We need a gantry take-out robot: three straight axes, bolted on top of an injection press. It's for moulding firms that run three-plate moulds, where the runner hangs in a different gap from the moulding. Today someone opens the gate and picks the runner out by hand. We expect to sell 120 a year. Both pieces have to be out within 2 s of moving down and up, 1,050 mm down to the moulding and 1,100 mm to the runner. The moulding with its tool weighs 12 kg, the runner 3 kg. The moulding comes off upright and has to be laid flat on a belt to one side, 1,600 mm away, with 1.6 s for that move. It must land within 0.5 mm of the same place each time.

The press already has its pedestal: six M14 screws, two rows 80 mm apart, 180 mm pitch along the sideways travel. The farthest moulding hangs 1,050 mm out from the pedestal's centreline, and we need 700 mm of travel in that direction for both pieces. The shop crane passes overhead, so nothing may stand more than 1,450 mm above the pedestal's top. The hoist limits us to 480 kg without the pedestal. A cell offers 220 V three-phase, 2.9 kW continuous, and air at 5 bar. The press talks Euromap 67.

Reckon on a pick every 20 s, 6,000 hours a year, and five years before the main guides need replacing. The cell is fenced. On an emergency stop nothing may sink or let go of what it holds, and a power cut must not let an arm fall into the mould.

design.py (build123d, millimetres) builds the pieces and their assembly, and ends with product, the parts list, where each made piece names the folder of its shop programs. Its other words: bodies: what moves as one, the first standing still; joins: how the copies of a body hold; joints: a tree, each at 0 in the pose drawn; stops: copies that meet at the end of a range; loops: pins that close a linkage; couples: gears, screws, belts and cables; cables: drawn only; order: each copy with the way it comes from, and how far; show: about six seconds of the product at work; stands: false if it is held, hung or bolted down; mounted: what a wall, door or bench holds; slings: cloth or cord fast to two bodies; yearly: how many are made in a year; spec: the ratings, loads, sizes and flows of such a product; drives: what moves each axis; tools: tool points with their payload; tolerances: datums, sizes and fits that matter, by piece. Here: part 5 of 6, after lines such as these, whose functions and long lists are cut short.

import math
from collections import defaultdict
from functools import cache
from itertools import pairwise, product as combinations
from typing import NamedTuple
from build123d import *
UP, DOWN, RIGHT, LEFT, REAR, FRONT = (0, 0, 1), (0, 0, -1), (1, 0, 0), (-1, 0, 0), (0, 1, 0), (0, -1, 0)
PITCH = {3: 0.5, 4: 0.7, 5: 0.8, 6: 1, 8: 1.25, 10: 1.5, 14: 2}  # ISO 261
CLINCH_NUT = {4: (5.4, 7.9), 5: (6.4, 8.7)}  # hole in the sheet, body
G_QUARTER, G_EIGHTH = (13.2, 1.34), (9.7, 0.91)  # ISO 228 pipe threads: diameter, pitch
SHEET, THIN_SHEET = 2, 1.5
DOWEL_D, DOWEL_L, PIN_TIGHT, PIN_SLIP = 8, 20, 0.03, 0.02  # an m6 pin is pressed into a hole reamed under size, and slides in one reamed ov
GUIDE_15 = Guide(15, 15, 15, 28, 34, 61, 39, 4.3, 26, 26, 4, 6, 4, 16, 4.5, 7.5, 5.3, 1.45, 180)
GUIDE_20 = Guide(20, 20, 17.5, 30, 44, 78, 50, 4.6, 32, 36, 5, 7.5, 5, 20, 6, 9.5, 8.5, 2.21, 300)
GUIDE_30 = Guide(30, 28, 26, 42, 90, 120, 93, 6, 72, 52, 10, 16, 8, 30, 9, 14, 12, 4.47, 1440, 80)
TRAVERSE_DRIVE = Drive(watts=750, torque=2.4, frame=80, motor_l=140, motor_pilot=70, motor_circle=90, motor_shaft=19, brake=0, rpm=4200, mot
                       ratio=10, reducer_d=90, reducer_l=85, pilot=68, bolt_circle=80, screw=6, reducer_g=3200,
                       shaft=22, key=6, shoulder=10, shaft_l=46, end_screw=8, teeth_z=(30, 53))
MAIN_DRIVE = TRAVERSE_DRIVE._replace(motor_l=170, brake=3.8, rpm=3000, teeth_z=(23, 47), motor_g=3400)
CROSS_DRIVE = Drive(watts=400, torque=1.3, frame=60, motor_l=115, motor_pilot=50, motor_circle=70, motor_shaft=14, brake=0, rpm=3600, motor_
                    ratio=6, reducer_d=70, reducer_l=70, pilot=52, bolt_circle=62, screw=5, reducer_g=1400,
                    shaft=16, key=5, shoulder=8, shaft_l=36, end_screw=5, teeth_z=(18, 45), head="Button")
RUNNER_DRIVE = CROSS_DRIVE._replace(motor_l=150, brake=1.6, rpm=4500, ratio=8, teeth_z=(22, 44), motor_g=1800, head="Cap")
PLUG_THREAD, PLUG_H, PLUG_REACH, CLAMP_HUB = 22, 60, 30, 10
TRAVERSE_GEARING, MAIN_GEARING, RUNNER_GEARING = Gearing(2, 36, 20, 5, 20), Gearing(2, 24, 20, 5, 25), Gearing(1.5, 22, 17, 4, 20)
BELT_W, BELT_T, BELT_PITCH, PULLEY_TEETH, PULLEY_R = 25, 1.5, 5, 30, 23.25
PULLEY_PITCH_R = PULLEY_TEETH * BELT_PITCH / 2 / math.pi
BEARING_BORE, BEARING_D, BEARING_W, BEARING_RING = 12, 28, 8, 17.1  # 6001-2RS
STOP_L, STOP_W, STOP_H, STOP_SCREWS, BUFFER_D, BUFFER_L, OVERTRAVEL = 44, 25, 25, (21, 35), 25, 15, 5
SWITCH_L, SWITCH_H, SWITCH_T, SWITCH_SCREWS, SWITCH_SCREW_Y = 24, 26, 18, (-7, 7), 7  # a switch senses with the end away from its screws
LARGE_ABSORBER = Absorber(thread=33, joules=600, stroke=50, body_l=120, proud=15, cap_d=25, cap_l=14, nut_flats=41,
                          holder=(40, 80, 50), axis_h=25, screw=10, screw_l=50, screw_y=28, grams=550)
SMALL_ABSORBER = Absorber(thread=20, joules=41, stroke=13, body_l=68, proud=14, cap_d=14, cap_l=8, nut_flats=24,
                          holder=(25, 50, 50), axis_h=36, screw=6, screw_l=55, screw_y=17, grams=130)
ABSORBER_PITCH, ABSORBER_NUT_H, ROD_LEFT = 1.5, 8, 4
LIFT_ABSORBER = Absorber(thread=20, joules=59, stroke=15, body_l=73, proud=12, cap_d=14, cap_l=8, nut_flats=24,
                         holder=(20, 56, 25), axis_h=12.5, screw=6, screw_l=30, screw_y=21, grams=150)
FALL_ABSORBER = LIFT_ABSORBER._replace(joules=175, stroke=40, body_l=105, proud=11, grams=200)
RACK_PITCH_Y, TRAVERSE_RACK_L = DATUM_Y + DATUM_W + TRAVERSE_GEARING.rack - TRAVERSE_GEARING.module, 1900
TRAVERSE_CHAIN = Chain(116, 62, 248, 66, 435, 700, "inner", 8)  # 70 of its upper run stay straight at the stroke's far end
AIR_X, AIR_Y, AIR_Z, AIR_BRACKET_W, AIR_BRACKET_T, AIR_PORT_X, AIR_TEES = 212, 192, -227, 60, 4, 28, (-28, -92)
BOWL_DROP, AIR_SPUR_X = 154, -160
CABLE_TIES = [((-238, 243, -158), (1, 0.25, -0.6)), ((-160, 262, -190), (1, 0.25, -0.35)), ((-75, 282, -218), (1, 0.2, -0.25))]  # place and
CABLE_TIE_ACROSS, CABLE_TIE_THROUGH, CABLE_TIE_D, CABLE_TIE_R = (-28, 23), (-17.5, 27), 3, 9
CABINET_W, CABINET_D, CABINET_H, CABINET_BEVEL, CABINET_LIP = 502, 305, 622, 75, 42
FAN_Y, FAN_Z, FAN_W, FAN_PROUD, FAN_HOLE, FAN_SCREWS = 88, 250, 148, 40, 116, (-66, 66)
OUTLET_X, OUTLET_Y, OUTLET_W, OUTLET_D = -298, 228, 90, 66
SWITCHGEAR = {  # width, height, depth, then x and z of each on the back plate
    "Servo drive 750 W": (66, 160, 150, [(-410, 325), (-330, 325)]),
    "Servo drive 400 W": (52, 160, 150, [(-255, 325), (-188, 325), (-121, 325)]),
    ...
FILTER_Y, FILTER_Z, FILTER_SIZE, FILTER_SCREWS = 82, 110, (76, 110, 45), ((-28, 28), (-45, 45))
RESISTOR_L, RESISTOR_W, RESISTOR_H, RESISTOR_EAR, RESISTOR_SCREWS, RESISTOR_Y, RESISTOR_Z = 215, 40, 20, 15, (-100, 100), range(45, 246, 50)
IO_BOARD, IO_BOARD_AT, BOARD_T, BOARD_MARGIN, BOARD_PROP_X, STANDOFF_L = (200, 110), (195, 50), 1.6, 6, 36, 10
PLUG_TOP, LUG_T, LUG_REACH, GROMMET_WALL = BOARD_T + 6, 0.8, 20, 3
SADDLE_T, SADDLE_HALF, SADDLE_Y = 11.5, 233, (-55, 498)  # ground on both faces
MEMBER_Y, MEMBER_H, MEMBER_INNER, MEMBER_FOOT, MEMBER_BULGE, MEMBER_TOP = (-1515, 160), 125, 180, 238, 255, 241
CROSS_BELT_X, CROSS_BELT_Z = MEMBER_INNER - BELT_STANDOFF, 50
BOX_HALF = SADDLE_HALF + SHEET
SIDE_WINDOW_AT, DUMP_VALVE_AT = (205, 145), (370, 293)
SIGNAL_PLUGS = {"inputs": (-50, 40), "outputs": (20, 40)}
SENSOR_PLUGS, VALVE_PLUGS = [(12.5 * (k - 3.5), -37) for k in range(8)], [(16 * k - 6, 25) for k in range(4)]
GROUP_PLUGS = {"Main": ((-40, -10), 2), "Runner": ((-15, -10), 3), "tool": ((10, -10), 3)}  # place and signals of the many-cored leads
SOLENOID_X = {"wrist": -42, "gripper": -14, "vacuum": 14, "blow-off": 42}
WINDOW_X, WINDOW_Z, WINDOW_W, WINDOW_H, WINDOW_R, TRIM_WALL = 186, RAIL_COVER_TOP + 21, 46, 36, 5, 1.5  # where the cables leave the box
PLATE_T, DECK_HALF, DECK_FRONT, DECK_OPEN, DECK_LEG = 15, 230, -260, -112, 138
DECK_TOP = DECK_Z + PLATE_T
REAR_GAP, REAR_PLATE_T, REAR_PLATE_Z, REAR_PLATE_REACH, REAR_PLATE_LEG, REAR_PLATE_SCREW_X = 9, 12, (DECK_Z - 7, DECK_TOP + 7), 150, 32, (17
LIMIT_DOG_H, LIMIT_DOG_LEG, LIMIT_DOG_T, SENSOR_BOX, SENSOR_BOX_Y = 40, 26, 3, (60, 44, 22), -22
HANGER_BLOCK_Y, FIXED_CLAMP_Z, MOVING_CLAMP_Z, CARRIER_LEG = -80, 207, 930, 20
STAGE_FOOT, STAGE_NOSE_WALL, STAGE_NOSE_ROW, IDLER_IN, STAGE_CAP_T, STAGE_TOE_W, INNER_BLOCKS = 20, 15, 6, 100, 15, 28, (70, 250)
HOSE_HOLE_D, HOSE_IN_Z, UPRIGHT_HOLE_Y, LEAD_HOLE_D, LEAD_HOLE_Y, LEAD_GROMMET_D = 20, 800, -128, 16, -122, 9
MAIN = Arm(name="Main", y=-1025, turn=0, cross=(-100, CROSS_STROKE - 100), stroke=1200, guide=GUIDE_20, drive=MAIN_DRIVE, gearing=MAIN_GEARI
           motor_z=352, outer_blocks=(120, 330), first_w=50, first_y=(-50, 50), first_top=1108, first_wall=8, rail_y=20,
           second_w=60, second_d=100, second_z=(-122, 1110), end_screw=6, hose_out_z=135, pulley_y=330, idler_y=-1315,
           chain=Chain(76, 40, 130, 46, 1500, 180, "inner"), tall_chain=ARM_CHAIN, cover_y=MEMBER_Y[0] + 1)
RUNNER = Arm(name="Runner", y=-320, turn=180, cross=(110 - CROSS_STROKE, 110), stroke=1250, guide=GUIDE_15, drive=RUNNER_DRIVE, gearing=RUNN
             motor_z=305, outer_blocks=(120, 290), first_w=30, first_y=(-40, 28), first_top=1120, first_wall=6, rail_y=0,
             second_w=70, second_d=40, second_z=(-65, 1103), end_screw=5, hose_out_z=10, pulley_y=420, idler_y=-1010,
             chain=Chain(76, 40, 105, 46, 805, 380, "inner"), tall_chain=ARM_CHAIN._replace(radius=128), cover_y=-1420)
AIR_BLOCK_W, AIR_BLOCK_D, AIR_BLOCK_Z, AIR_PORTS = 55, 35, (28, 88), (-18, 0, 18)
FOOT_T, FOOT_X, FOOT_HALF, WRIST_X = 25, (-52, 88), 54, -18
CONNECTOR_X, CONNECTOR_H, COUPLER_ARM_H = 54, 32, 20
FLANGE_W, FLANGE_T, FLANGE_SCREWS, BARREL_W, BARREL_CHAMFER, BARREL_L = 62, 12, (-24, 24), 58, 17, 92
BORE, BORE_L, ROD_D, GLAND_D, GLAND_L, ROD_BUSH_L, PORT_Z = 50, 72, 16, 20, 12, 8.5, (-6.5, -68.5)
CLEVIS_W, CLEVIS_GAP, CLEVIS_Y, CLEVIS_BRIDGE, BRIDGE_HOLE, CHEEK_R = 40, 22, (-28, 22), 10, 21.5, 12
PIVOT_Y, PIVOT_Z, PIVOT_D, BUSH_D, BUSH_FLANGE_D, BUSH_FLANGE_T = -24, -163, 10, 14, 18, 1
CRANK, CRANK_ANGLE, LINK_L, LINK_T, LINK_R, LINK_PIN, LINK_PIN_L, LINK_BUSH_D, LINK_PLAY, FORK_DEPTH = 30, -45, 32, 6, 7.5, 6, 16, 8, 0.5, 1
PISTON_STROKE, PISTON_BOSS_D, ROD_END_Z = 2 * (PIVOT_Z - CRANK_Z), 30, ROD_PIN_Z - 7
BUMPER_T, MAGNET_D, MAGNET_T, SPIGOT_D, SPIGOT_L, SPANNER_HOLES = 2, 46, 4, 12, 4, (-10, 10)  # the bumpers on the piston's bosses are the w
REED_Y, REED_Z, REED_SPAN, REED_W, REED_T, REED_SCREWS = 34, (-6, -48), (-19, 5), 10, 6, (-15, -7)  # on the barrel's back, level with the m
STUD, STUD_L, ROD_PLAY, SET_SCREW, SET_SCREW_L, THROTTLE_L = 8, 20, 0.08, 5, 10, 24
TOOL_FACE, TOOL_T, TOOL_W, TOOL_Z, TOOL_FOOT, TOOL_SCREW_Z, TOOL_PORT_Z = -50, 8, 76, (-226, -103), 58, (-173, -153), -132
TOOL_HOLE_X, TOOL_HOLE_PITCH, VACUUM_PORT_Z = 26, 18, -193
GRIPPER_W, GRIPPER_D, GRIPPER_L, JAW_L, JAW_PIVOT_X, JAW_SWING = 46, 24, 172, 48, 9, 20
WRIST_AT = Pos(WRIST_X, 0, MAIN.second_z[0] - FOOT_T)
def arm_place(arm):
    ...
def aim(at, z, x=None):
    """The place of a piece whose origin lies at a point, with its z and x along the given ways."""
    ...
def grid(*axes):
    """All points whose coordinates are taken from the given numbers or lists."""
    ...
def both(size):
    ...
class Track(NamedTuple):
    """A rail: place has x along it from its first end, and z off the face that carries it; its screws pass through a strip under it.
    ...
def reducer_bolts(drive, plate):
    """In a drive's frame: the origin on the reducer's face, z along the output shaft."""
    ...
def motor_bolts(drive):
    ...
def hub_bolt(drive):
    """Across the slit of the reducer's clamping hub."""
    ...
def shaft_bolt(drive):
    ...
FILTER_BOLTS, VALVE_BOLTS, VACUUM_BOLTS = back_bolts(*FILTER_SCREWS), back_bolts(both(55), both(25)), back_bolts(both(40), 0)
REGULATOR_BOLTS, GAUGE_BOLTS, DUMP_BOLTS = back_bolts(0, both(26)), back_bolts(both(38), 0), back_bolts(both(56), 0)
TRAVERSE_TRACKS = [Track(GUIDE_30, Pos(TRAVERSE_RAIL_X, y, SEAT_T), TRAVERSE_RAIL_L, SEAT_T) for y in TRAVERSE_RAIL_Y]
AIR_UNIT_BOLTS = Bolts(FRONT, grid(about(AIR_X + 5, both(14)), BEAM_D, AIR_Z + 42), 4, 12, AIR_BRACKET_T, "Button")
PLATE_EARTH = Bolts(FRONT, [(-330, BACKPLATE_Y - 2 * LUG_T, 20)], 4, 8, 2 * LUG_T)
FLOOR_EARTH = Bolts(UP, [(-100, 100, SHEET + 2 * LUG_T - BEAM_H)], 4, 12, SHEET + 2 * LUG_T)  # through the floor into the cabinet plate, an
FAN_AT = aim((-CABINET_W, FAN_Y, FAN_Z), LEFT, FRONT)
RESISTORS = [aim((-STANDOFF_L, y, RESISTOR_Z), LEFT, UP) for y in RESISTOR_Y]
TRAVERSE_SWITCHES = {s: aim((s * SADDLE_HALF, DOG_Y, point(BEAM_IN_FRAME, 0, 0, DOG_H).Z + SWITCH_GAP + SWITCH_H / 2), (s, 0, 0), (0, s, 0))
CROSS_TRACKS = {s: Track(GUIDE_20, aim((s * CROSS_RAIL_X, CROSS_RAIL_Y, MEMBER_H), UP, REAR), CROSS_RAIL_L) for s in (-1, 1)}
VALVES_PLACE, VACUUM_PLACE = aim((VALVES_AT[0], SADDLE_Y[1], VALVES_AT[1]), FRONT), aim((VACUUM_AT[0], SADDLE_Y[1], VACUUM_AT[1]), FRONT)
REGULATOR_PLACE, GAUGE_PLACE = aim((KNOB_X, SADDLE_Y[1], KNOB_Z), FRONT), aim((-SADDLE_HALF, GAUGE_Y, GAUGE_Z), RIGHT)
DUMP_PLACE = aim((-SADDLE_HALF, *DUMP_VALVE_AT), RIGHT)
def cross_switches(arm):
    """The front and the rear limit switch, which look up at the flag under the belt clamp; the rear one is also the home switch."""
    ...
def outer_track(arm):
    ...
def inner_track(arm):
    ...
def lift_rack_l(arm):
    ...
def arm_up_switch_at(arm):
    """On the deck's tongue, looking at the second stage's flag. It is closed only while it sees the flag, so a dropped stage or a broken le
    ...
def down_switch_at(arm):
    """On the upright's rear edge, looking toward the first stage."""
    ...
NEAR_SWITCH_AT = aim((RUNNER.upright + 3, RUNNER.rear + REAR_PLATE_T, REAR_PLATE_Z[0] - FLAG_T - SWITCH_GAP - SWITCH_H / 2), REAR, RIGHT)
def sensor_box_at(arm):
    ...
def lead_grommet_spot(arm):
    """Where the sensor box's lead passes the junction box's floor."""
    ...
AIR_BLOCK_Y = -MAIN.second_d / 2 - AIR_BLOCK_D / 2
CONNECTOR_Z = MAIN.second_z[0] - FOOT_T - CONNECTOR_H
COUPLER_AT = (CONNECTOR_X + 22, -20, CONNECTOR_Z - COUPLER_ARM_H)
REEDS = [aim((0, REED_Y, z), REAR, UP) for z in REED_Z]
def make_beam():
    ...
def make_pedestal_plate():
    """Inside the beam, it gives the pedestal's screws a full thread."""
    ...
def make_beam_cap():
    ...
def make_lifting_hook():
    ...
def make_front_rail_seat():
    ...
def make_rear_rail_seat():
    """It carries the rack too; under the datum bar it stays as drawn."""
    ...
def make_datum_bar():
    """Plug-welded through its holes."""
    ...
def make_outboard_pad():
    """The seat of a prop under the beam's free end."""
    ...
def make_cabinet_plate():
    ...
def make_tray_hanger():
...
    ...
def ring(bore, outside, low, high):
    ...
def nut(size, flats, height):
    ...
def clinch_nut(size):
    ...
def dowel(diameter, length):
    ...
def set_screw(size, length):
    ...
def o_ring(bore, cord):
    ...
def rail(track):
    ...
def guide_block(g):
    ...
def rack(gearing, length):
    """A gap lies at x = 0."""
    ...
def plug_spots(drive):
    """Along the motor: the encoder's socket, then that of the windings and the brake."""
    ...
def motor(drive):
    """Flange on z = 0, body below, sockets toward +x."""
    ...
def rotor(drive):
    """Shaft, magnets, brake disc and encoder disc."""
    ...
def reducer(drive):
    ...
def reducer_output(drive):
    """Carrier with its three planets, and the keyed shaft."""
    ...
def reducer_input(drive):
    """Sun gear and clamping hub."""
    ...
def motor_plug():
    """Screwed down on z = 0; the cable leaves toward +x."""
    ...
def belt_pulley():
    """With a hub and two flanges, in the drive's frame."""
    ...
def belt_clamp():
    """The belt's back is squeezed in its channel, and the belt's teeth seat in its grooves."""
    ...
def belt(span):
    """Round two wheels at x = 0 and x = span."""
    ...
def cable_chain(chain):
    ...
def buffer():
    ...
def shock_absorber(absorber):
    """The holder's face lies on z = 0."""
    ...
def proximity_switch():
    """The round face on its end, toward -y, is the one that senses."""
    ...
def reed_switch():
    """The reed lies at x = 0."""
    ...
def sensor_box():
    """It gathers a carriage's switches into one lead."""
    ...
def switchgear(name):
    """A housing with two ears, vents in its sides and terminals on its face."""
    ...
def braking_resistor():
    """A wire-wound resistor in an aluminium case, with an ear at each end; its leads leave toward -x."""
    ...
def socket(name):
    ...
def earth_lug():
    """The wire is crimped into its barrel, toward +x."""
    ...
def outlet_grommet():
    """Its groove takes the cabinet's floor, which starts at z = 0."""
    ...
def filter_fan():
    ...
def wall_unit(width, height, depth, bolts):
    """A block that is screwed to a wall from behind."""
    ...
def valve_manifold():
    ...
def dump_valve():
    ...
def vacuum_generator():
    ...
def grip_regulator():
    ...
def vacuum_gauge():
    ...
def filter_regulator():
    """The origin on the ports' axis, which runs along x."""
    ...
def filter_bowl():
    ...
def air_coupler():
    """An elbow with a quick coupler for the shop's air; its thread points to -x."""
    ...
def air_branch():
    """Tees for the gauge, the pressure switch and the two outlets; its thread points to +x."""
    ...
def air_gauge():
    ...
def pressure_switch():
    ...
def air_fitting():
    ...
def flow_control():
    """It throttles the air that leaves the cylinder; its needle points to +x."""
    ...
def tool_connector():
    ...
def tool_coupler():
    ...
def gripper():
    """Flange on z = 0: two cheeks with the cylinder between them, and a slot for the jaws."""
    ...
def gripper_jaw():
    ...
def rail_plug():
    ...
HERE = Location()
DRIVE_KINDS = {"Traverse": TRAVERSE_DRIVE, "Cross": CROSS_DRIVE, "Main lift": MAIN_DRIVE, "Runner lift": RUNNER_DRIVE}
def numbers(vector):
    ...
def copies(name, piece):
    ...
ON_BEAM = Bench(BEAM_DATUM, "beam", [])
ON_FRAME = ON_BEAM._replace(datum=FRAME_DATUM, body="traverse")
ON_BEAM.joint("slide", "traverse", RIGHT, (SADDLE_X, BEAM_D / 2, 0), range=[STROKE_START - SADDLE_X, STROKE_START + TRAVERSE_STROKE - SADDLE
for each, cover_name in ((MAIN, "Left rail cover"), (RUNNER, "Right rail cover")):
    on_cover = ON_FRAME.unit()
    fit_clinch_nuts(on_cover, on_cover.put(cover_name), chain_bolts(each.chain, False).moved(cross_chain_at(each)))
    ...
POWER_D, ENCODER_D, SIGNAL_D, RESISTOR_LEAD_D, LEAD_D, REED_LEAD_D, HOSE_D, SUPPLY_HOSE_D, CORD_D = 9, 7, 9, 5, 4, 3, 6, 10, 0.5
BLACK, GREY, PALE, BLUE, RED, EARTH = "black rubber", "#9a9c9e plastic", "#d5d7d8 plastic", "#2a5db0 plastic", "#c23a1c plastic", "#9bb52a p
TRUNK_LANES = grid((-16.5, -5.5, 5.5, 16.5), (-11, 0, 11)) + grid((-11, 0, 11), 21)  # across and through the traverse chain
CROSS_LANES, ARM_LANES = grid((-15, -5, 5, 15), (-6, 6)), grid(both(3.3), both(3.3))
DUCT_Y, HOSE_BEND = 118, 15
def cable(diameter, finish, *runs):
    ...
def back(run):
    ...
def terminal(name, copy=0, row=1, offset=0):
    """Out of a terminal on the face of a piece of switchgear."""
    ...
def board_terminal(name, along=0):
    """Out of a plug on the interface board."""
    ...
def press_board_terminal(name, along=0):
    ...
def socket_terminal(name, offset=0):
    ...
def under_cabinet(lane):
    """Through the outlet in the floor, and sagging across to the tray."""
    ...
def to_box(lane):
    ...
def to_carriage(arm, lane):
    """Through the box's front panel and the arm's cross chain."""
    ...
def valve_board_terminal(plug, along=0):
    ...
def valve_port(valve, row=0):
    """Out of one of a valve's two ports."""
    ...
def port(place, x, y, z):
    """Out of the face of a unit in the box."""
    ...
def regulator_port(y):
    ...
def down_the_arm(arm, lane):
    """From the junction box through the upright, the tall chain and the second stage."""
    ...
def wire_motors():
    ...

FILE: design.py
def wire_cabinet():
    filter_in, filter_out = (ON_BEAM.via(((SHEET + FILTER_SIZE[2] - CABINET_W, FILTER_Y, FILTER_Z + z), RIGHT)) for z in both(35))
    drives = [terminal(name, copy, 1, -10) for name in ("Servo drive 750 W", "Servo drive 400 W") for copy in range(len(SWITCHGEAR[name][3]))]
    mains = [(socket_terminal("Mains socket", -5), terminal("Breaker", row=-1)), (terminal("Breaker", offset=-8), filter_in), (filter_out, terminal("Contactor", 0, -1)),
             (terminal("Contactor", 0), terminal("Contactor", 1)), (terminal("Contactor", 1, -1), terminal("Terminal strip", 0, -1, -35)), (terminal("Breaker", offset=8), terminal("Power supply")),
             *((terminal("Terminal strip", offset=15 * k - 30), end) for k, end in enumerate(drives))]
    for start, end in mains:
        cable(8, BLACK, start, back(end))
    fan = ON_BEAM.at(FAN_AT).via(((0, -FAN_HOLE / 2 + 2, -38), DOWN))
    supply = [terminal("Power supply", row=-1, offset=offset) for offset in range(-20, 21, 10)]
    control = [*zip(supply, (board_terminal("24 V"), fan, terminal("Controller", offset=-45), terminal("Safety relay", row=-1, offset=-12), press_board_terminal("24 V"))),
               (board_terminal("controller", 20), terminal("Controller", row=-1, offset=-45)),
               (socket_terminal("Press socket"), press_board_terminal("press", 20)), (press_board_terminal("controller", 9), terminal("Controller", row=-1, offset=45)),
               (board_terminal("outputs", 12), terminal("Relay module")), (terminal("Relay module", row=-1), socket_terminal("Press socket", -15)),
               (socket_terminal("Pendant socket", 5), terminal("Controller", row=-1, offset=30)),
               (socket_terminal("Pendant socket", -5), terminal("Safety relay", row=-1, offset=-4)), (socket_terminal("Gate socket"), terminal("Safety relay", row=-1, offset=4)),
               (socket_terminal("Press socket", 15), terminal("Safety relay", row=-1, offset=12)),
               *((terminal("Safety relay", offset=-12 + 6 * k), terminal("Contactor", k, 1, 10)) for k in (0, 1)),
               (terminal("Safety relay"), terminal("Brake relays")), (terminal("Safety relay", offset=6), terminal("Controller", offset=-30)),
               *((terminal("Brake relays", row=row, offset=offset), terminal(name, copy, row, along))
                 for offset, name, copy in ((-8, "Servo drive 750 W", 1), (8, "Servo drive 400 W", 2)) for row, along in ((1, 2), (-1, 16))),
               *((terminal("Controller", offset=15 * k - 15), terminal(name, copy, 1, 12)) for k, (name, copy) in enumerate(grid(["Servo drive 750 W"], (0, 1)) + grid(["Servo drive 400 W"], (0, 1, 2))))]
    for start, end in control:
        cable(LEAD_D, BLUE, start, back(end))
    for k, (place, (name, copy)) in enumerate(zip(RESISTORS, grid(["Servo drive 750 W"], (0, 1)) + grid(["Servo drive 400 W"], (0, 1, 2)))):
        lead, end = ON_BEAM.at(place), RESISTOR_EAR - RESISTOR_L / 2
        cable(RESISTOR_LEAD_D, PALE, lead.via(((end, 0, RESISTOR_H - 5), LEFT), ((end - 20, 0, RESISTOR_H + 15), UP)),
              ON_BEAM.via(((-80, DUCT_Y - 25 - 6 * k, RESISTOR_Z + end), LEFT)), back(terminal(name, copy, -1)))
    x, y, z = PLATE_EARTH.spots[0]
    cable(LEAD_D, EARTH, socket_terminal("Mains socket", 8), ON_BEAM.via(((x, DUCT_Y, z - 45), REAR), ((x, y - 25, z - 45), REAR), ((x, y - 2, z - LUG_REACH), UP)))
    x, y, z = FLOOR_EARTH.spots[0]
    cable(LEAD_D, EARTH, socket_terminal("Mains socket", 13), ON_BEAM.via(((x - 40, y - 55, z + 20), RIGHT), ((x, y - LUG_REACH, z + 2), REAR)))
    tee = AIR_X - AIR_PORT_X + AIR_TEES[1]
    cable(LEAD_D, BLACK, board_terminal("air", 5), under_cabinet((-24, 0))[:-1], ON_BEAM.via(((tee, AIR_Y + 14, AIR_Z + 45), FRONT)))


def wire_saddle():
    outlet, spur, dump = AIR_X - AIR_PORT_X - 196, AIR_X - AIR_PORT_X + AIR_SPUR_X, ON_FRAME.at(DUMP_PLACE)
    # One supply hose goes through the dump valve to the wrist's and the gripper's valves; the other feeds the vacuum, which a stop leaves on
    cable(SUPPLY_HOSE_D, BLACK, ON_BEAM.via(((outlet, AIR_Y, AIR_Z), LEFT), ((outlet - 50, AIR_Y + 40, AIR_Z), REAR)), under_cabinet(TRUNK_LANES[0])[-1:], to_box(TRUNK_LANES[0]),
          back(port(DUMP_PLACE, -40, 0, 40)))
    cable(SUPPLY_HOSE_D, BLUE, dump.via(((40, 0, 40), UP)), ON_FRAME.at(VALVES_PLACE).via(((-100, -20, 50), (0.3, 0, -1)), ((-65, -20, 11), RIGHT)))
    cable(SUPPLY_HOSE_D, BLACK, ON_BEAM.via(((spur, AIR_Y, AIR_Z - 36), DOWN), ((spur - 36, AIR_Y + 8, AIR_Z - 68), LEFT), ((spur - 70, AIR_Y + 62, AIR_Z - 30), (0.2, 1, 0.6))),
          under_cabinet(TRUNK_LANES[-3])[-1:], to_box(TRUNK_LANES[-3]), ON_FRAME.at(VALVES_PLACE).via(((120, -20, 50), (-1, 0, -0.5)), ((65, -20, 11), LEFT)))
    cable(LEAD_D, GREY, terminal("Safety relay", offset=12), under_cabinet(TRUNK_LANES[-1]), to_box(TRUNK_LANES[-1]), back(port(DUMP_PLACE, 0, 0, 64)))
    for name, lane, along in (("inputs", TRUNK_LANES[1], 26), ("outputs", TRUNK_LANES[-2], 9)):
        cable(SIGNAL_D, GREY, board_terminal(name, 35), under_cabinet(lane), to_box(lane), back(valve_board_terminal(SIGNAL_PLUGS[name], along)))
    for plug, x in zip(VALVE_PLUGS, reversed(SOLENOID_X.values())):
        cable(LEAD_D, BLACK, valve_board_terminal(plug), ON_FRAME.at(VALVES_PLACE).via(((x, 40, 80), DOWN), ((x, 40, 50), DOWN)))
    # The generator is fed from the port that is open without current, so a power cut leaves the vacuum on
    for valve, row, x in (("vacuum", 1, -5), ("blow-off", 0, 15)):
        cable(HOSE_D, BLUE, valve_port(valve, row), back(port(VACUUM_PLACE, x, 0, 30)))
    cable(HOSE_D, BLUE, ON_FRAME.at(VACUUM_PLACE).via(((-50, 0, 15), LEFT)), ON_FRAME.at(GAUGE_PLACE).via(((0, 0, 50), DOWN), ((0, 0, 30), DOWN)))
    cable(HOSE_D, RED, valve_port("gripper", 1), back(regulator_port(15)))
    leads = [port(VACUUM_PLACE, 38, 0, 30)]
    for s, place in TRAVERSE_SWITCHES.items():
        x, (y, z) = s * (SADDLE_HALF + SWITCH_T / 2), SIDE_WINDOW_AT
        leads.append(ON_FRAME.at(place).via(((s * SWITCH_L / 2, 2, SWITCH_T / 2), (s, 0, 0)))
                     + ON_FRAME.via(((x, 150, -12), REAR), ((x + 20 * s, y, z - 50), UP), ((s * BOX_HALF, y, z), (-s, 0, 0)), ((s * 150, y + 30, z + 90), (0, 0.5, 1))))
    for arm in (MAIN, RUNNER):
        s = arm.side
        for place, inset, z in zip(cross_switches(arm), (3, 8), (20, 40)):
            x = s * (MEMBER_INNER - inset)
            leads.append(ON_FRAME.at(place).via(((s * SWITCH_L / 2, 0, inset), (s, 0, 0)))
                         + ON_FRAME.via(((x, place.position.Y + 70, z), REAR), ((x, 200, z), REAR), ((x, 225, z + 50), UP), ((s * (130 + inset), 250, 230), (0, 0.5, 1))))
    for lead, plug in zip(leads, SENSOR_PLUGS):
        cable(LEAD_D, BLACK, lead, back(valve_board_terminal(plug)))


def wire_carriage(arm):
    """The switches of a carriage go to its sensor box, and that by one lead to the valve board."""
    carriage, (length, width, height) = ON_FRAME.at(arm_place(arm), arm.cross_body), SENSOR_BOX
    box, face, z, (x, y, _) = carriage.at(sensor_box_at(arm)), arm.upright - PLATE_T, arm.sensor_z, arm_up_switch_at(arm).position
    hole = lead_grommet_spot(arm)
    cable(LEAD_D, BLACK, valve_board_terminal(GROUP_PLUGS[arm.name][0]), to_carriage(arm, CROSS_LANES[2]),
          carriage.via(((*hole, arm.junction_z), DOWN), ((face - 8, hole[1], z + 35), DOWN), ((face - 8, SENSOR_BOX_Y - length / 2, z + 14), REAR)))
    cable(LEAD_D, BLACK, carriage.via(((x, y - SWITCH_H / 2, DECK_TOP + 9), FRONT), ((x - 30, LEAD_HOLE_Y, DECK_TOP + 3), LEFT), ((arm.upright + 40, LEAD_HOLE_Y, DECK_TOP + 3), LEFT),
                                      ((arm.upright + 20, LEAD_HOLE_Y, z - 25), UP), ((arm.upright, LEAD_HOLE_Y, z), LEFT), ((face, LEAD_HOLE_Y, z), LEFT),
                                      ((face - 14, LEAD_HOLE_Y + 18, z), REAR), ((face - 14, SENSOR_BOX_Y - length / 2, z), REAR)))
    rear, end = arm.rear + REAR_PLATE_T + 4, SENSOR_BOX_Y + length / 2
    cable(LEAD_D, BLACK, carriage.at(down_switch_at(arm)).via(((0, SWITCH_H / 2, 9), REAR)),
          carriage.via(((face - 22, arm.rear, arm.rear_top + 10), DOWN), ((face - 14, end, z + 12), FRONT)))
    if arm is RUNNER:
        cable(LEAD_D, BLACK, carriage.at(NEAR_SWITCH_AT).via(((-SWITCH_L / 2, 0, 5), LEFT)),
              carriage.via(((face - 8, rear, REAR_PLATE_Z[0]), UP), ((face - 8, rear, z - 40), UP), ((face - 8, end, z - 12), FRONT)))


def wire_arms():
    for arm in (MAIN, RUNNER):
        wire_carriage(arm)
    main, runner = ON_FRAME.at(arm_place(MAIN), MAIN.second_body), ON_FRAME.at(arm_place(RUNNER), RUNNER.second_body)
    (low, high), foot, edge = AIR_BLOCK_Z, MAIN.second_z[0], FOOT_X[1]
    sources = (valve_port("wrist"), valve_port("wrist", 1), port(VACUUM_PLACE, -30, 0, 30))
    arch = high + 16 + HOSE_BEND  # low enough to stay under the deck's tongue at the end of the overtravel
    for k, (source, x, lane) in enumerate(zip(sources, AIR_PORTS, (8, -8, 0))):
        cable(HOSE_D, PALE, source, to_carriage(MAIN, CROSS_LANES[3 + k]), down_the_arm(MAIN, ARM_LANES[k]),
              main.via(((63 - lane, -42, arch), FRONT), ((38, AIR_BLOCK_Y + lane, arch), LEFT),
                       ((x + HOSE_BEND, AIR_BLOCK_Y + lane / 2, arch), (-HOSE_BEND, -lane / 2, 0)), ((x, AIR_BLOCK_Y, high + 16), DOWN)))
    for k, (width, z) in enumerate(zip((FLANGE_W, BARREL_W), PORT_Z)):
        cable(HOSE_D, BLACK, main.via(((AIR_PORTS[k], AIR_BLOCK_Y, low - 16), DOWN), ((44 + 7 * k, -52, foot + 70), (0.2, 0.4, -1)), ((edge - 12, 14 * k, foot + 10), RIGHT), ((edge + 10, 14 * k, foot - 11), DOWN)),
              main.at(WRIST_AT).via(((edge - WRIST_X - 12, 0, z), LEFT), ((width / 2 + THROTTLE_L, 0, z), LEFT)))
    x, y, z = COUPLER_AT
    socket_z = CONNECTOR_Z + CONNECTOR_H / 2
    cable(HOSE_D, BLACK, main.via(((x + 4, -8, CONNECTOR_Z + 8), REAR), ((x + 14, 22, z - 8), DOWN), ((x, y + 15, z - 42), FRONT)))
    cable(HOSE_D, BLACK, main.via(((x, y, z - 66), DOWN), ((x + 22, y + 6, z - 98), DOWN)),
          main.at(WRIST_AT, "flip").via(((55, 0, VACUUM_PORT_Z), LEFT), ((TOOL_HOLE_X, TOOL_FACE + TOOL_T + 16, VACUUM_PORT_Z), FRONT)))
    cable(HOSE_D, BLACK, main.via(((AIR_PORTS[2], AIR_BLOCK_Y, low - 16), DOWN), ((CONNECTOR_X - 24, -86, socket_z + 24), DOWN), ((CONNECTOR_X - 16, -64, socket_z), REAR)))
    cable(LEAD_D, BLACK, valve_board_terminal(GROUP_PLUGS["tool"][0]), to_carriage(MAIN, CROSS_LANES[6]), down_the_arm(MAIN, ARM_LANES[3]),
          main.via(((50, -20, MAIN.hose_out_z - 50), DOWN), ((52, -50, foot + 50), DOWN), ((CONNECTOR_X + 8, -80, socket_z + 18), DOWN), ((CONNECTOR_X + 16, -64, socket_z), REAR)))
    for k, place in enumerate(REEDS):
        z = place.position.Z + REED_SPAN[0]
        cable(REED_LEAD_D, BLACK, main.at(WRIST_AT).via(((0, REED_Y + 3, z), DOWN), ((14, REED_Y + 6, z - 12), RIGHT)),
              main.via(((CONNECTOR_X - 22 + 10 * k, 14, CONNECTOR_Z + 6), FRONT), ((CONNECTOR_X - 22 + 10 * k, -8, CONNECTOR_Z + 8), FRONT)))
    grip_z = RUNNER.second_z[0] - GRIPPER_L
    for k, (diameter, finish, source) in enumerate(((HOSE_D, RED, valve_port("gripper")), (HOSE_D, RED, regulator_port(-15)), (LEAD_D, BLACK, valve_board_terminal(SENSOR_PLUGS[7])))):
        cable(diameter, finish, source, to_carriage(RUNNER, CROSS_LANES[3 + k]), down_the_arm(RUNNER, ARM_LANES[k]),
              runner.via(((72 + 7 * k, 0, RUNNER.hose_out_z - 60), DOWN), ((GRIPPER_W / 2, 0, grip_z + 130 - 20 * k), LEFT)))


def belt_cords():
    r = PULLEY_PITCH_R
    for arm in (MAIN, RUNNER):
        on_arm, x = ON_FRAME.at(arm_place(arm), arm.cross_body), arm.side * CROSS_BELT_X
        cable(CORD_D, "steel", ON_FRAME.at(body=arm.cross_body).via(((x, arm.y + arm.side * HANGER_BLOCK_Y, CROSS_BELT_Z + r), REAR)),
              ON_FRAME.at(body=f"{arm.cross_body} shaft").via(((x, arm.pulley_y, CROSS_BELT_Z + r), REAR)))
        top = arm.first_top - IDLER_IN
        cable(CORD_D, "steel", on_arm.via(((arm.idler_x - r, arm.belt_y, FIXED_CLAMP_Z), UP)), on_arm.at(body=arm.first_body).via(((arm.idler_x - r, arm.belt_y, top), UP)),
              on_arm.at(body=f"{arm.first_body} upper idler").via(((arm.idler_x, arm.belt_y, top + r), RIGHT)), on_arm.at(body=arm.first_body).via(((arm.idler_x + r, arm.belt_y, top), DOWN)),
              on_arm.at(body=arm.second_body).via(((arm.idler_x + r, arm.belt_y, MOVING_CLAMP_Z), DOWN)))


def cable_ties():
    (left, right), (low, high), r = CABLE_TIE_ACROSS, CABLE_TIE_THROUGH, CABLE_TIE_R
    band = [((left + r, low, 0), RIGHT), ((right - r, low, 0), RIGHT), ((right, low + r, 0), REAR), ((right, high - r, 0), REAR),
            ((right - r, high, 0), LEFT), ((left + r, high, 0), LEFT), ((left, high - r, 0), FRONT), ((left, low + r, 0), FRONT)]
    for at, (x, _, z) in CABLE_TIES:
        cable(CABLE_TIE_D, BLACK, ON_BEAM.at(aim(at, (x, 0, z), REAR)).via(*band, band[0]))


for wire in (wire_cabinet, wire_motors, wire_saddle, wire_arms, belt_cords, cable_ties):
    wire()


# ================================================================ list of pieces
STEEL, SHEET_STEEL, PLATE, PROFILE = "mild steel S235", "steel DC01", "aluminium 6061-T6", "aluminium 6063-T6"
WHITE, SLATE, COAL, SILVER = "#d9dcdf paint", "#9aa3ad paint", "#1c1c1d paint", "#cfd3d6 aluminium"
MADE = {
    (STEEL, WHITE): ["Beam", "Beam cap", "Lifting hook", "Cabinet plate", "Outboard pad"],
    (STEEL, "#6f7173 steel"): ["Front rail seat", "Rear rail seat", "Datum bar"],
    (STEEL, COAL): ["Tray hanger", "Tray splice", "Chain shelf", "Chain bracket", "Chain post", "Saddle", "Foot tab"],
    (STEEL, "zinc steel"): ["Air bracket", "Striker plate", "Buffer stop", "Pedestal plate", "Large absorber holder", "Small absorber holder", "Saddle ram", "Traverse dog",
                            "Cross flag", "Flag", "Limit dog", "Tension block", "Lift absorber holder"],
    (SHEET_STEEL, WHITE): ["Cabinet shell", "Cabinet left side", "Cabinet right side", "Cabinet cover", "Box wall", "Box front", "Box lid", "Left rail cover", "Right rail cover",
                           "Idler guard"],
    (SHEET_STEEL, COAL): ["Cable tray", "Chain tray", "Main junction box", "Main junction lid", "Runner junction box", "Runner junction lid"],
    ("galvanised steel DX51D", "zinc steel"): ["Back plate"],
    (PROFILE, SLATE): ["Left member", "Right member"],
    (PROFILE, SILVER): ["Main first stage", "Main second stage", "Runner first stage", "Runner second stage"],
    (PLATE, SILVER): ["Front tie", "Rear tie", "Motor plate", "Idler", "Idler plate", "Belt hanger", "Stage catch", "Back plate spacer", "Air block", "Wrist knuckle",
                      "Main deck", "Runner deck", "Main belt anchor", "Runner belt anchor", "Main belt carrier", "Runner belt carrier"],
    (PLATE, COAL): ["Main upright", "Runner upright", "Main gusset", "Runner gusset", "Main rear plate", "Runner rear plate", "Main stage cap", "Runner stage cap", "Foot plate"],
    (PLATE, "#f0b000 paint"): ["Wrist barrel", "Wrist clevis"],
    (PLATE, "#d9731a paint"): ["Coupler arm"],
    ("aluminium 5052-H32", "#b9b9b0 aluminium"): ["Tool plate"],
    ("alloy steel 42CrMo4", "blackened steel"): ["Traverse pinion", "Main pinion", "Runner pinion"],
    ("steel C45", "blackened steel"): ["Idler axle", "Large end washer", "Small end washer", "Wrist link"],
    ("stainless steel 303", "stainless steel"): ["Piston rod"],
    ("phosphor bronze", "bronze"): ["Wrist piston", "Rod bush", "Pivot bush"],
    ("ABS", "#1c1c1d plastic"): ["Nose cover", "Nose post"],
    ("FR4", "#1d6b3a plastic"): ["Interface board", "Press board", "Valve board"],
}
SCREW_STANDARDS = {"Cap": "ISO4762", "Button": "ISO7380", "Sunk": "ISO10642"}
STANDARD = {"Washer M8": "ISO7089 M8", "Washer M10": "ISO7089 M10", "Nut M10": "ISO4032 M10", **{f"Clinch nut M{size}": f"CLINCH M{size}" for size in CLINCH_NUT},
            "Stand-off": f"STANDOFF M3x{STANDOFF_L}", "Set screw": f"ISO4026 M{SET_SCREW}x{SET_SCREW_L}",
            "Bearing inner ring": "BEARING 6001", "Bearing outer ring": "BEARING 6001", "Dowel": f"ISO2338 {DOWEL_D}x{DOWEL_L}",
            "Stud": f"ISO4026 M{STUD}x{STUD_L}", "Piston seal": "ORING 44x3", "Rod seal": "ORING 16x2.5", "Cover seal": "ORING 51x2.5"}
BOUGHT = {}


def thread(male, size, start, way, length):
    diameter, pitch = size if isinstance(size, tuple) else (size, PITCH[size])
    return {"male": male, "d": diameter, "pitch": pitch, "from": numbers(start), "to": numbers(Vector(start) + Vector(way) * length)}


def tapped_for(bolts, depth):
    return [thread(False, bolts.size, place.position, -Vector(bolts.way), depth) for place in bolts.places(bolts.grip)]


def buy(name, sold_as, material, finish, grams, threads=(), **more):
    BOUGHT[name] = {"bought": sold_as, "material": material, "finish": finish, "grams": round(grams, 1), **({"threads": list(threads)} if threads else {}), **more}


def buy_drives_and_guides():
    for kind, d in DRIVE_KINDS.items():
        servo = f"high-inertia AC servo motor {d.watts} W 220 V {d.torque} N m with encoder" + (f" and 24 V brake of {d.brake} N m" if d.brake else "")
        gearbox = f"planetary reducer AE{d.reducer_d:03d} {d.ratio}:1"
        buy(f"{kind} motor", servo, "aluminium", COAL, 0.7 * d.motor_g, [thread(True, (PLUG_THREAD, 1), (d.frame / 2 + 6, 0, z), RIGHT, 10) for z in plug_spots(d)])
        buy(f"{kind} rotor", servo, "steel", "steel", 0.3 * d.motor_g)
        buy(f"{kind} reducer", gearbox, "steel", COAL, 0.77 * d.reducer_g, tapped_for(reducer_bolts(d, 0), 2 * d.screw) + tapped_for(motor_bolts(d), 12))
        buy(f"{kind} planet carrier", gearbox, "steel", "steel", 0.18 * d.reducer_g, tapped_for(shaft_bolt(d), 2.5 * d.end_screw))
        buy(f"{kind} sun gear", gearbox, "steel", "steel", 0.05 * d.reducer_g, tapped_for(hub_bolt(d), 8))
    buy("Motor plug", "angled circular plug 500 V 13 A", "aluminium", "#55583a paint", 70, [thread(False, (PLUG_THREAD, 1), (0, 0, 0), UP, 10)])
    for g in (GUIDE_15, GUIDE_20, GUIDE_30):
        buy(f"Guide block {g.size}", f"linear guide size {g.size}", "steel", "steel", g.block_g, tapped_for(Track(g, HERE, 0).block_bolts([0], 0, 0), g.block_thread))
    for name, track in RAILS.items():
        buy(name, f"linear guide size {track.guide.size}", "steel", "#6f7173 steel" if track.guide is GUIDE_30 else "#b4b7ba steel", track.guide.rail_kg_m * track.length)
    buy("Rail plug", "rail hole plug C5", "POM", "#3f7a55 plastic", 1)
    for name, (gearing, length) in RACKS.items():
        buy(name, f"hardened steel rack, module {gearing.module}, {gearing.rack} x {gearing.rack} x {length}", "steel", "#b4b7ba steel", 0.00785 * gearing.rack * (gearing.rack - gearing.module) * length)
    for name, span in BELTS.items():
        buy(name, f"endless timing belt AT5 x {BELT_W}, steel cords", "TPU", "#c9c6bb plastic", 0.085 * (2 * span + PULLEY_TEETH * BELT_PITCH))
    buy("Belt pulley", f"timing pulley AT5, {PULLEY_TEETH} teeth, with flanges, bore {CROSS_DRIVE.shaft} and keyway", "aluminium", SILVER, 120)
    buy("Belt clamp", f"toothed clamping plate for AT5 x {BELT_W}", "aluminium", SILVER, 55)
    for name, chain in CHAINS.items():
        length = chain.fixed_run + chain.moving_run + math.pi * chain.radius
        buy(name, f"cable chain {chain.width} x {chain.height} with end brackets and strain-relief combs", "PA6", "#1c1c1d plastic", 0.00035 * chain.width * chain.height * length, flexible=True)
    buy("Buffer", f"urethane buffer {BUFFER_D} x {BUFFER_L}, M6 stud", "rubber", "#b8641e rubber", 15, [thread(True, 6, (0, 0, 0), DOWN, 8)])
    for size, a in (("Large", LARGE_ABSORBER), ("Small", SMALL_ABSORBER), ("Lift", LIFT_ABSORBER), ("Fall", FALL_ABSORBER)):
        fine, duty = (a.thread, ABSORBER_PITCH), " in an emergency stop" if a in (LARGE_ABSORBER, FALL_ABSORBER) else ""
        buy(f"{size} shock absorber", f"shock absorber M{a.thread}x{ABSORBER_PITCH}, stroke {a.stroke}, {a.joules} J{duty}", "steel", "blackened steel", a.grams, [thread(True, fine, (0, 0, a.proud), DOWN, a.body_l)])
        if a in (LARGE_ABSORBER, SMALL_ABSORBER):  # the others take the small one's nuts
            buy(f"{size} absorber nut", f"lock nut M{a.thread}x{ABSORBER_PITCH}", "steel", "blackened steel", 0.0078 * ABSORBER_NUT_H * (0.87 * a.nut_flats**2 - 0.79 * a.thread**2),
                [thread(False, fine, (0, 0, 0), UP, ABSORBER_NUT_H)])
    for name, contact in (("Limit switch", "closed"), ("Arm-up switch", "open")):
        buy(name, f"inductive proximity switch 24 V NPN, normally {contact}, 5 mm", "PBT", "#d8b020 plastic", 25)
    buy("Sensor box", "passive distribution box 24 V for four sensors", "PBT", "#9a9c9e plastic", 70)


def buy_wrist_parts():
    for name, diameter, length in (("Link pin", LINK_PIN, LINK_PIN_L), ("Pivot pin", PIVOT_D, CLEVIS_W)):
        buy(name, f"hardened and ground dowel pin ISO 8734 {diameter} m6 x {length}", "steel", "steel", 0.00616 * diameter**2 * length)
    buy("Link bush", f"PTFE-lined wrapped bush ISO 3547 {LINK_PIN} x {LINK_BUSH_D} x {LINK_T}", "bronze", "bronze", 1)
    buy("Piston bumper", f"urethane washer {PISTON_BOSS_D} x {BUMPER_T}, 90 Shore A", "rubber", "#b8641e rubber", 1.2)
    buy("Piston magnet", f"ring magnet {MAGNET_D} x {PISTON_BOSS_D} x {MAGNET_T}, bonded NdFeB", "steel", "nickel", 22)
    buy("Reed switch", "reed switch 24 V, normally open", "PBT", "#1c1c1d plastic", 5)


def buy_switchgear_and_air():
    for name, sold_as, finish, grams in (("Servo drive 750 W", "servo drive 220 V 750 W 15 A peak with dynamic brake", "#3a3d40", 1700),
                                         ("Servo drive 400 W", "servo drive 220 V 400 W 8 A peak with dynamic brake", "#3a3d40", 1200),
                                         ("Breaker", "circuit breaker 3-pole 16 A", "#e4e4e0", 380), ("Contactor", "contactor 18 A, coil 24 V", "#bfc2c4", 400),
                                         ("Safety relay", "two-channel safety relay 24 V, instant and delayed contacts 6 A", "#e0c020", 350),
                                         ("Brake relays", "module of two relays, coils 24 V, contacts 6 A", "#3f7a55", 90), ("Terminal strip", "terminal strip 600 V 20 A", "#8d9092", 250),
                                         ("Power supply", "power supply 220 V to 24 V 10 A", "#a9adb0", 900), ("Controller", "six-axis motion controller 24 V, 44 inputs, 24 outputs", "#3a3d40", 1000),
                                         ("Relay module", "module of eight relays, coils 24 V, contacts 2 A", "#3f7a55", 300)):
        buy(name, sold_as, "PC", f"{finish} plastic", grams)
    for name, sold_as in (("Press socket", "Euromap 67 socket, 50 poles"), ("Pendant socket", "pendant socket 24 V, 19 poles"),
                          ("Gate socket", "socket for the gate's switch 24 V, 8 poles"), ("Mains socket", "mains inlet 220 V 3-phase 16 A with earth")):
        buy(name, sold_as, "aluminium", "#8d9092 paint", 200)
    buy("Braking resistor", "aluminium-housed braking resistor 50 ohm 150 W with two silicone leads", "aluminium", SILVER, 300)
    buy("Lock washer", "toothed lock washer DIN 6798 A M4", "steel", "zinc steel", 0.2)
    buy("Earth lug", "earth ring lug M4, 2.5 mm2", "copper", "tin", 1.5)
    buy("Outlet grommet", f"oval cable grommet {OUTLET_W} x {OUTLET_D}, EPDM", "rubber", "black rubber", 12)
    buy("Lead grommet", f"cable grommet for a {LEAD_GROMMET_D} hole, EPDM", "rubber", "black rubber", 0.5)
    buy("Window trim", f"edge grommet {WINDOW_W} x {WINDOW_H}, EPDM", "rubber", "black rubber", 3)
    buy("Filter fan", "filter fan 24 V 6 W", "ABS", "#a9a58c plastic", 600)
    buy("Noise filter", "mains filter 3-phase 250 V 20 A", "steel", "zinc steel", 800, tapped_for(FILTER_BOLTS, 8))
    buy("Valve manifold", "manifold with two galleries, four 5/2 solenoid valves 24 V and two double pilot check valves", "aluminium", SILVER, 1200, tapped_for(VALVE_BOLTS, 8))
    buy("Dump valve", "soft-start and dump valve 24 V 2 W, normally closed", "aluminium", SILVER, 450, tapped_for(DUMP_BOLTS, 8))
    buy("Vacuum generator", "venturi vacuum generator with blow-off port, filter and 24 V switch", "aluminium", SILVER, 350, tapped_for(VACUUM_BOLTS, 8))
    buy("Grip regulator", "panel pressure regulator with gauge", "aluminium", COAL, 250, tapped_for(REGULATOR_BOLTS, 8))
    buy("Vacuum gauge", "panel vacuum gauge", "steel", "#55585a paint", 200, tapped_for(GAUGE_BOLTS, 8))
    unit_bolts = AIR_UNIT_BOLTS.moved(Pos(-AIR_X, -AIR_Y, -AIR_Z))
    buy("Filter regulator", "filter regulator G1/4", "aluminium", "#8f99a3 paint", 420,
        tapped_for(unit_bolts, 11) + [thread(False, G_QUARTER, (s * AIR_PORT_X, 0, 0), (-s, 0, 0), 12) for s in (-1, 1)])
    buy("Filter bowl", "filter regulator G1/4", "PC", "#22262e plastic", 110)
    buy("Air coupler", "elbow with quick coupler G1/4", "brass", "#8c7a4a brass", 160, [thread(True, G_QUARTER, (0, 0, 0), LEFT, 10)])
    buy("Air branch", "branch of tees G1/4", "brass", "#8c7a4a brass", 330, [thread(True, G_QUARTER, (0, 0, 0), RIGHT, 10), *(thread(False, G_EIGHTH, (x, 0, 12), DOWN, 10) for x in AIR_TEES)])
    buy("Air gauge", "pressure gauge 1 MPa G1/8", "steel", COAL, 70, [thread(True, G_EIGHTH, (0, 0, 0), DOWN, 8)])
    buy("Pressure switch", "pressure switch 24 V G1/8", "brass", COAL, 90, [thread(True, G_EIGHTH, (0, 0, 0), DOWN, 8)])
    buy("Air fitting", "push-in fitting M5, 6 mm hose", "brass", "nickel", 5, [thread(True, 5, (0, 0, 0), DOWN, 4)])
    buy("Flow control", "meter-out flow control M5, 6 mm hose", "brass", "nickel", 10, [thread(True, 5, (0, 0, 0), DOWN, 4)])
    buy("Tool connector", "tool connector for vacuum and 24 V sensors", "PA6", "#1c1c1d plastic", 120)
    buy("Tool coupler", "vacuum quick coupler, M8 stud", "aluminium", COAL, 70, [thread(True, 8, (0, 0, 0), UP, 10)])
    for name, grams in (("Gripper", 380), ("Gripper jaw", 35)):
        buy(name, "pneumatic sprue gripper with cylinder, toothed jaws and 24 V grip sensor", "aluminium" if name == "Gripper" else "steel", COAL if name == "Gripper" else "steel", grams)

RAILS = {"Traverse rail": TRAVERSE_TRACKS[0], "Cross rail": CROSS_TRACKS[1], **{f"{arm.name} {name} rail": track(arm) for arm in (MAIN, RUNNER) for name, track in (("outer", outer_track), ("inner", inner_track))}}
RACKS = {"Traverse rack": (TRAVERSE_GEARING, TRAVERSE_RACK_L), **{f"{arm.name} rack": (arm.gearing, lift_rack_l(arm)) for arm in (MAIN, RUNNER)}}
BELTS = {f"{arm.name} {name} belt": span for arm in (MAIN, RUNNER) for name, span in (("cross", arm.pulley_y - arm.idler_y), ("doubling", arm.first_top - STAGE_FOOT - 2 * IDLER_IN))}
CHAINS = {"Traverse chain": TRAVERSE_CHAIN, "Main cross chain": MAIN.chain, "Runner cross chain": RUNNER.chain, "Main arm chain": MAIN.tall_chain, "Runner arm chain": RUNNER.tall_chain}
buy_drives_and_guides()
buy_wrist_parts()
buy_switchgear_and_air()

if __name__ == "__main__":
    assembly = Compound(children=[
        *copies("Beam", make_beam()),  # Beam
        *copies("Pedestal plate", make_pedestal_plate()),  # Pedestal plate
        *copies("Beam cap", make_beam_cap()),  # Beam cap
        *copies("Lifting hook", make_lifting_hook()),  # Lifting hook
        *copies("Front rail seat", make_front_rail_seat()),  # Front rail seat
        *copies("Rear rail seat", make_rear_rail_seat()),  # Rear rail seat
        *copies("Datum bar", make_datum_bar()),  # Datum bar
        *copies("Large absorber holder", make_large_absorber_holder()),  # Large absorber holder
        *copies("Traverse dog", make_traverse_dog()),  # Traverse dog
        *copies("Buffer stop", make_buffer_stop()),  # Buffer stop
        *copies("Outboard pad", make_outboard_pad()),  # Outboard pad
        *copies("Cabinet plate", make_cabinet_plate()),  # Cabinet plate
        *copies("Tray hanger", make_tray_hanger()),  # Tray hanger
        *copies("Cable tray", make_cable_tray()),  # Cable tray
        *copies("Chain tray", make_chain_tray()),  # Chain tray
        *copies("Tray splice", make_tray_splice()),  # Tray splice
        *copies("Air bracket", make_air_bracket()),  # Air bracket
        *copies("Cabinet shell", make_cabinet_shell()),  # Cabinet shell
        *copies("Cabinet left side", make_cabinet_left_side()),  # Cabinet left side
        *copies("Cabinet right side", make_cabinet_right_side()),  # Cabinet right side
        *copies("Interface board", make_interface_board()),  # Interface board
        *copies("Press board", make_press_board()),  # Press board
        *copies("Back plate spacer", make_back_plate_spacer()),  # Back plate spacer
        *copies("Back plate", make_back_plate()),  # Back plate
        *copies("Cabinet cover", make_cabinet_cover()),  # Cabinet cover
        *copies("Saddle", make_saddle()),  # Saddle
        *copies("Left member", make_left_member()),  # Left member
        *copies("Right member", make_right_member()),  # Right member
        *copies("Front tie", make_front_tie()),  # Front tie
        *copies("Saddle ram", make_saddle_ram()),  # Saddle ram
        *copies("Small absorber holder", make_small_absorber_holder()),  # Small absorber holder
        *copies("Traverse pinion", make_traverse_pinion()),  # Traverse pinion
        *copies("Large end washer", make_large_end_washer()),  # Large end washer
        *copies("Motor plate", make_motor_plate()),  # Motor plate
        *copies("Rear tie", make_rear_tie()),  # Rear tie
        *copies("Idler", make_idler()),  # Idler
        *copies("Idler plate", make_idler_plate()),  # Idler plate
        *copies("Idler axle", make_idler_axle()),  # Idler axle
        *copies("Tension block", make_tension_block()),  # Tension block
        *copies("Nose cover", make_nose_cover()),  # Nose cover
        *copies("Nose post", make_nose_post()),  # Nose post
        *copies("Main deck", make_main_deck()),  # Main deck
        *copies("Main upright", make_main_upright()),  # Main upright
        *copies("Main gusset", make_main_gusset()),  # Main gusset
        *copies("Belt hanger", make_belt_hanger()),  # Belt hanger
        *copies("Main belt anchor", make_main_belt_anchor()),  # Main belt anchor
        *copies("Lift absorber holder", make_lift_absorber_holder()),  # Lift absorber holder
        *copies("Main pinion", make_main_pinion()),  # Main pinion
        *copies("Main second stage", make_main_second_stage()),  # Main second stage
        *copies("Main first stage", make_main_first_stage()),  # Main first stage
        *copies("Main stage cap", make_main_stage_cap()),  # Main stage cap
        *copies("Stage catch", make_stage_catch()),  # Stage catch
        *copies("Flag", make_flag()),  # Flag
        *copies("Limit dog", make_limit_dog()),  # Limit dog
        *copies("Idler guard", make_idler_guard()),  # Idler guard
        *copies("Main belt carrier", make_main_belt_carrier()),  # Main belt carrier
        *copies("Chain bracket", make_chain_bracket()),  # Chain bracket
        *copies("Foot plate", make_foot_plate()),  # Foot plate
        *copies("Foot tab", make_foot_tab()),  # Foot tab
        *copies("Wrist barrel", make_wrist_barrel()),  # Wrist barrel
        *copies("Rod bush", make_rod_bush()),  # Rod bush
        *copies("Piston rod", make_piston_rod()),  # Piston rod
        *copies("Wrist piston", make_wrist_piston()),  # Wrist piston
        *copies("Wrist link", make_wrist_link()),  # Wrist link
        *copies("Wrist clevis", make_wrist_clevis()),  # Wrist clevis
        *copies("Pivot bush", make_pivot_bush()),  # Pivot bush
        *copies("Wrist knuckle", make_wrist_knuckle()),  # Wrist knuckle
        *copies("Tool plate", make_tool_plate()),  # Tool plate
        *copies("Coupler arm", make_coupler_arm()),  # Coupler arm
        *copies("Air block", make_air_block()),  # Air block
        *copies("Main rear plate", make_main_rear_plate()),  # Main rear plate
        *copies("Cross flag", make_cross_flag()),  # Cross flag
        *copies("Main junction box", make_main_junction_box()),  # Main junction box
        *copies("Chain post", make_chain_post()),  # Chain post
        *copies("Runner deck", make_runner_deck()),  # Runner deck
        *copies("Runner upright", make_runner_upright()),  # Runner upright
        *copies("Runner gusset", make_runner_gusset()),  # Runner gusset
        *copies("Runner belt anchor", make_runner_belt_anchor()),  # Runner belt anchor
        *copies("Runner pinion", make_runner_pinion()),  # Runner pinion
        *copies("Small end washer", make_small_end_washer()),  # Small end washer
        *copies("Runner second stage", make_runner_second_stage()),  # Runner second stage
        *copies("Runner first stage", make_runner_first_stage()),  # Runner first stage
        *copies("Runner stage cap", make_runner_stage_cap()),  # Runner stage cap
        *copies("Runner belt carrier", make_runner_belt_carrier()),  # Runner belt carrier
        *copies("Striker plate", make_striker_plate()),  # Striker plate
        *copies("Runner rear plate", make_runner_rear_plate()),  # Runner rear plate
        *copies("Runner junction box", make_runner_junction_box()),  # Runner junction box
        *copies("Left rail cover", make_left_rail_cover()),  # Left rail cover
        *copies("Main junction lid", make_main_junction_lid()),  # Main junction lid
        *copies("Right rail cover", make_right_rail_cover()),  # Right rail cover
        *copies("Runner junction lid", make_runner_junction_lid()),  # Runner junction lid
        *copies("Box wall", make_box_wall()),  # Box wall
        *copies("Valve board", make_valve_board()),  # Valve board
        *copies("Chain shelf", make_chain_shelf()),  # Chain shelf
        *copies("Box front", make_box_front()),  # Box front
        *copies("Box lid", make_box_lid()),  # Box lid
        *copies("Guide block 30", guide_block(GUIDE_30)),  # Guide block 30
        *copies("Traverse rail", rail(RAILS["Traverse rail"])),  # Traverse rail
        *copies("Buffer", buffer()),  # Buffer
        *copies("Large shock absorber", shock_absorber(LARGE_ABSORBER)),  # Large shock absorber
        *copies("Large absorber nut", nut(LARGE_ABSORBER.thread, LARGE_ABSORBER.nut_flats, ABSORBER_NUT_H)),  # Large absorber nut
        *copies("Small shock absorber", shock_absorber(SMALL_ABSORBER)),  # Small shock absorber
        *copies("Small absorber nut", nut(SMALL_ABSORBER.thread, SMALL_ABSORBER.nut_flats, ABSORBER_NUT_H)),  # Small absorber nut
        *copies("Lift shock absorber", shock_absorber(LIFT_ABSORBER)),  # Lift shock absorber
        *copies("Fall shock absorber", shock_absorber(FALL_ABSORBER)),  # Fall shock absorber
        *copies("Dowel", dowel(DOWEL_D, DOWEL_L)),  # Dowel
        *copies("Traverse rack", rack(*RACKS["Traverse rack"])),  # Traverse rack
        *copies("Filter regulator", filter_regulator()),  # Filter regulator
        *copies("Filter bowl", filter_bowl()),  # Filter bowl
        *copies("Air coupler", air_coupler()),  # Air coupler
        *copies("Air branch", air_branch()),  # Air branch
        *copies("Air gauge", air_gauge()),  # Air gauge
        *copies("Pressure switch", pressure_switch()),  # Pressure switch
        *copies("Clinch nut M4", clinch_nut(4)),  # Clinch nut M4
        *copies("Clinch nut M5", clinch_nut(5)),  # Clinch nut M5
        *copies("Stand-off", ring(3, 4.2, 0, STANDOFF_L)),  # Stand-off
        *copies("Outlet grommet", outlet_grommet()),  # Outlet grommet
        *copies("Press socket", socket("Press socket")),  # Press socket
        *copies("Pendant socket", socket("Pendant socket")),  # Pendant socket
        *copies("Gate socket", socket("Gate socket")),  # Gate socket
        *copies("Mains socket", socket("Mains socket")),  # Mains socket
        *copies("Filter fan", filter_fan()),  # Filter fan
        *copies("Washer M10", ring(10.5, 20, 0, 2)),  # Washer M10
        *copies("Nut M10", nut(10, 16, 8.4)),  # Nut M10
        *copies("Lock washer", ring(4.3, 8, 0, LUG_T)),  # Lock washer
        *copies("Earth lug", earth_lug()),  # Earth lug
        *copies("Servo drive 750 W", switchgear("Servo drive 750 W")),  # Servo drive 750 W
        *copies("Servo drive 400 W", switchgear("Servo drive 400 W")),  # Servo drive 400 W
        *copies("Breaker", switchgear("Breaker")),  # Breaker
        *copies("Contactor", switchgear("Contactor")),  # Contactor
        *copies("Safety relay", switchgear("Safety relay")),  # Safety relay
        *copies("Terminal strip", switchgear("Terminal strip")),  # Terminal strip
        *copies("Power supply", switchgear("Power supply")),  # Power supply
        *copies("Brake relays", switchgear("Brake relays")),  # Brake relays
        *copies("Controller", switchgear("Controller")),  # Controller
        *copies("Relay module", switchgear("Relay module")),  # Relay module
        *copies("Braking resistor", braking_resistor()),  # Braking resistor
        *copies("Noise filter", wall_unit(*FILTER_SIZE, FILTER_BOLTS)),  # Noise filter
        *copies("Traverse sun gear", reducer_input(TRAVERSE_DRIVE)),  # Traverse sun gear
        *copies("Traverse planet carrier", reducer_output(TRAVERSE_DRIVE)),  # Traverse planet carrier
        *copies("Traverse reducer", reducer(TRAVERSE_DRIVE)),  # Traverse reducer
        *copies("Traverse motor", motor(TRAVERSE_DRIVE)),  # Traverse motor
        *copies("Traverse rotor", rotor(TRAVERSE_DRIVE)),  # Traverse rotor
        *copies("Motor plug", motor_plug()),  # Motor plug
        *copies("Cross sun gear", reducer_input(CROSS_DRIVE)),  # Cross sun gear
        *copies("Cross planet carrier", reducer_output(CROSS_DRIVE)),  # Cross planet carrier
        *copies("Cross reducer", reducer(CROSS_DRIVE)),  # Cross reducer
        *copies("Cross motor", motor(CROSS_DRIVE)),  # Cross motor
        *copies("Cross rotor", rotor(CROSS_DRIVE)),  # Cross rotor
        *copies("Belt pulley", belt_pulley()),  # Belt pulley
        *copies("Belt clamp", belt_clamp()),  # Belt clamp
        *copies("Limit switch", proximity_switch()),  # Limit switch
        *copies("Arm-up switch", proximity_switch()),  # Arm-up switch
        *copies("Sensor box", sensor_box()),  # Sensor box
        *copies("Guide block 20", guide_block(GUIDE_20)),  # Guide block 20
        *copies("Cross rail", rail(RAILS["Cross rail"])),  # Cross rail
        *copies("Bearing outer ring", ring(BEARING_RING + 0.1, BEARING_D, 0, BEARING_W)),  # Bearing outer ring
        *copies("Bearing inner ring", ring(BEARING_BORE, BEARING_RING, 0, BEARING_W)),  # Bearing inner ring
        *copies("Washer M8", ring(8.4, 16, 0, 1.6)),  # Washer M8
        *copies("Main cross belt", belt(BELTS["Main cross belt"])),  # Main cross belt
        *copies("Runner cross belt", belt(BELTS["Runner cross belt"])),  # Runner cross belt
        *copies("Main lift sun gear", reducer_input(MAIN_DRIVE)),  # Main lift sun gear
        *copies("Main lift planet carrier", reducer_output(MAIN_DRIVE)),  # Main lift planet carrier
        *copies("Main lift reducer", reducer(MAIN_DRIVE)),  # Main lift reducer
        *copies("Main lift motor", motor(MAIN_DRIVE)),  # Main lift motor
        *copies("Main lift rotor", rotor(MAIN_DRIVE)),  # Main lift rotor
        *copies("Main inner rail", rail(RAILS["Main inner rail"])),  # Main inner rail
        *copies("Main outer rail", rail(RAILS["Main outer rail"])),  # Main outer rail
        *copies("Rail plug", rail_plug()),  # Rail plug
        *copies("Main rack", rack(*RACKS["Main rack"])),  # Main rack
        *copies("Main doubling belt", belt(BELTS["Main doubling belt"])),  # Main doubling belt
        *copies("Rod seal", o_ring(16, 2.5)),  # Rod seal
        *copies("Stud", set_screw(STUD, STUD_L)),  # Stud
        *copies("Piston seal", o_ring(44, 3)),  # Piston seal
        *copies("Piston magnet", ring(PISTON_BOSS_D + 0.1, MAGNET_D, 0, MAGNET_T)),  # Piston magnet
        *copies("Piston bumper", ring(ROD_D + 0.5, PISTON_BOSS_D, 0, BUMPER_T)),  # Piston bumper
        *copies("Reed switch", reed_switch()),  # Reed switch
        *copies("Link bush", ring(LINK_PIN + 0.04, LINK_BUSH_D + PIN_TIGHT, 0, LINK_T)),  # Link bush
        *copies("Cover seal", o_ring(51, 2.5)),  # Cover seal
        *copies("Flow control", flow_control()),  # Flow control
        *copies("Link pin", dowel(LINK_PIN, LINK_PIN_L)),  # Link pin
        *copies("Pivot pin", dowel(PIVOT_D, CLEVIS_W)),  # Pivot pin
        *copies("Set screw", set_screw(SET_SCREW, SET_SCREW_L)),  # Set screw
        *copies("Air fitting", air_fitting()),  # Air fitting
        *copies("Tool connector", tool_connector()),  # Tool connector
        *copies("Tool coupler", tool_coupler()),  # Tool coupler
        *copies("Main arm chain", cable_chain(CHAINS["Main arm chain"])),  # Main arm chain
        *copies("Runner lift sun gear", reducer_input(RUNNER_DRIVE)),  # Runner lift sun gear
        *copies("Runner lift planet carrier", reducer_output(RUNNER_DRIVE)),  # Runner lift planet carrier
        *copies("Runner lift reducer", reducer(RUNNER_DRIVE)),  # Runner lift reducer
        *copies("Runner lift motor", motor(RUNNER_DRIVE)),  # Runner lift motor
        *copies("Runner lift rotor", rotor(RUNNER_DRIVE)),  # Runner lift rotor
        *copies("Guide block 15", guide_block(GUIDE_15)),  # Guide block 15
        *copies("Runner inner rail", rail(RAILS["Runner inner rail"])),  # Runner inner rail
        *copies("Runner outer rail", rail(RAILS["Runner outer rail"])),  # Runner outer rail
        *copies("Runner rack", rack(*RACKS["Runner rack"])),  # Runner rack
        *copies("Runner doubling belt", belt(BELTS["Runner doubling belt"])),  # Runner doubling belt
        *copies("Gripper", gripper()),  # Gripper
        *copies("Gripper jaw", gripper_jaw()),  # Gripper jaw
        *copies("Runner arm chain", cable_chain(CHAINS["Runner arm chain"])),  # Runner arm chain
        *copies("Main cross chain", cable_chain(CHAINS["Main cross chain"])),  # Main cross chain
        *copies("Runner cross chain", cable_chain(CHAINS["Runner cross chain"])),  # Runner cross chain
        *copies("Valve manifold", valve_manifold()),  # Valve manifold
        *copies("Dump valve", dump_valve()),  # Dump valve
        *copies("Vacuum generator", vacuum_generator()),  # Vacuum generator
        *copies("Grip regulator", grip_regulator()),  # Grip regulator
        *copies("Vacuum gauge", vacuum_gauge()),  # Vacuum gauge
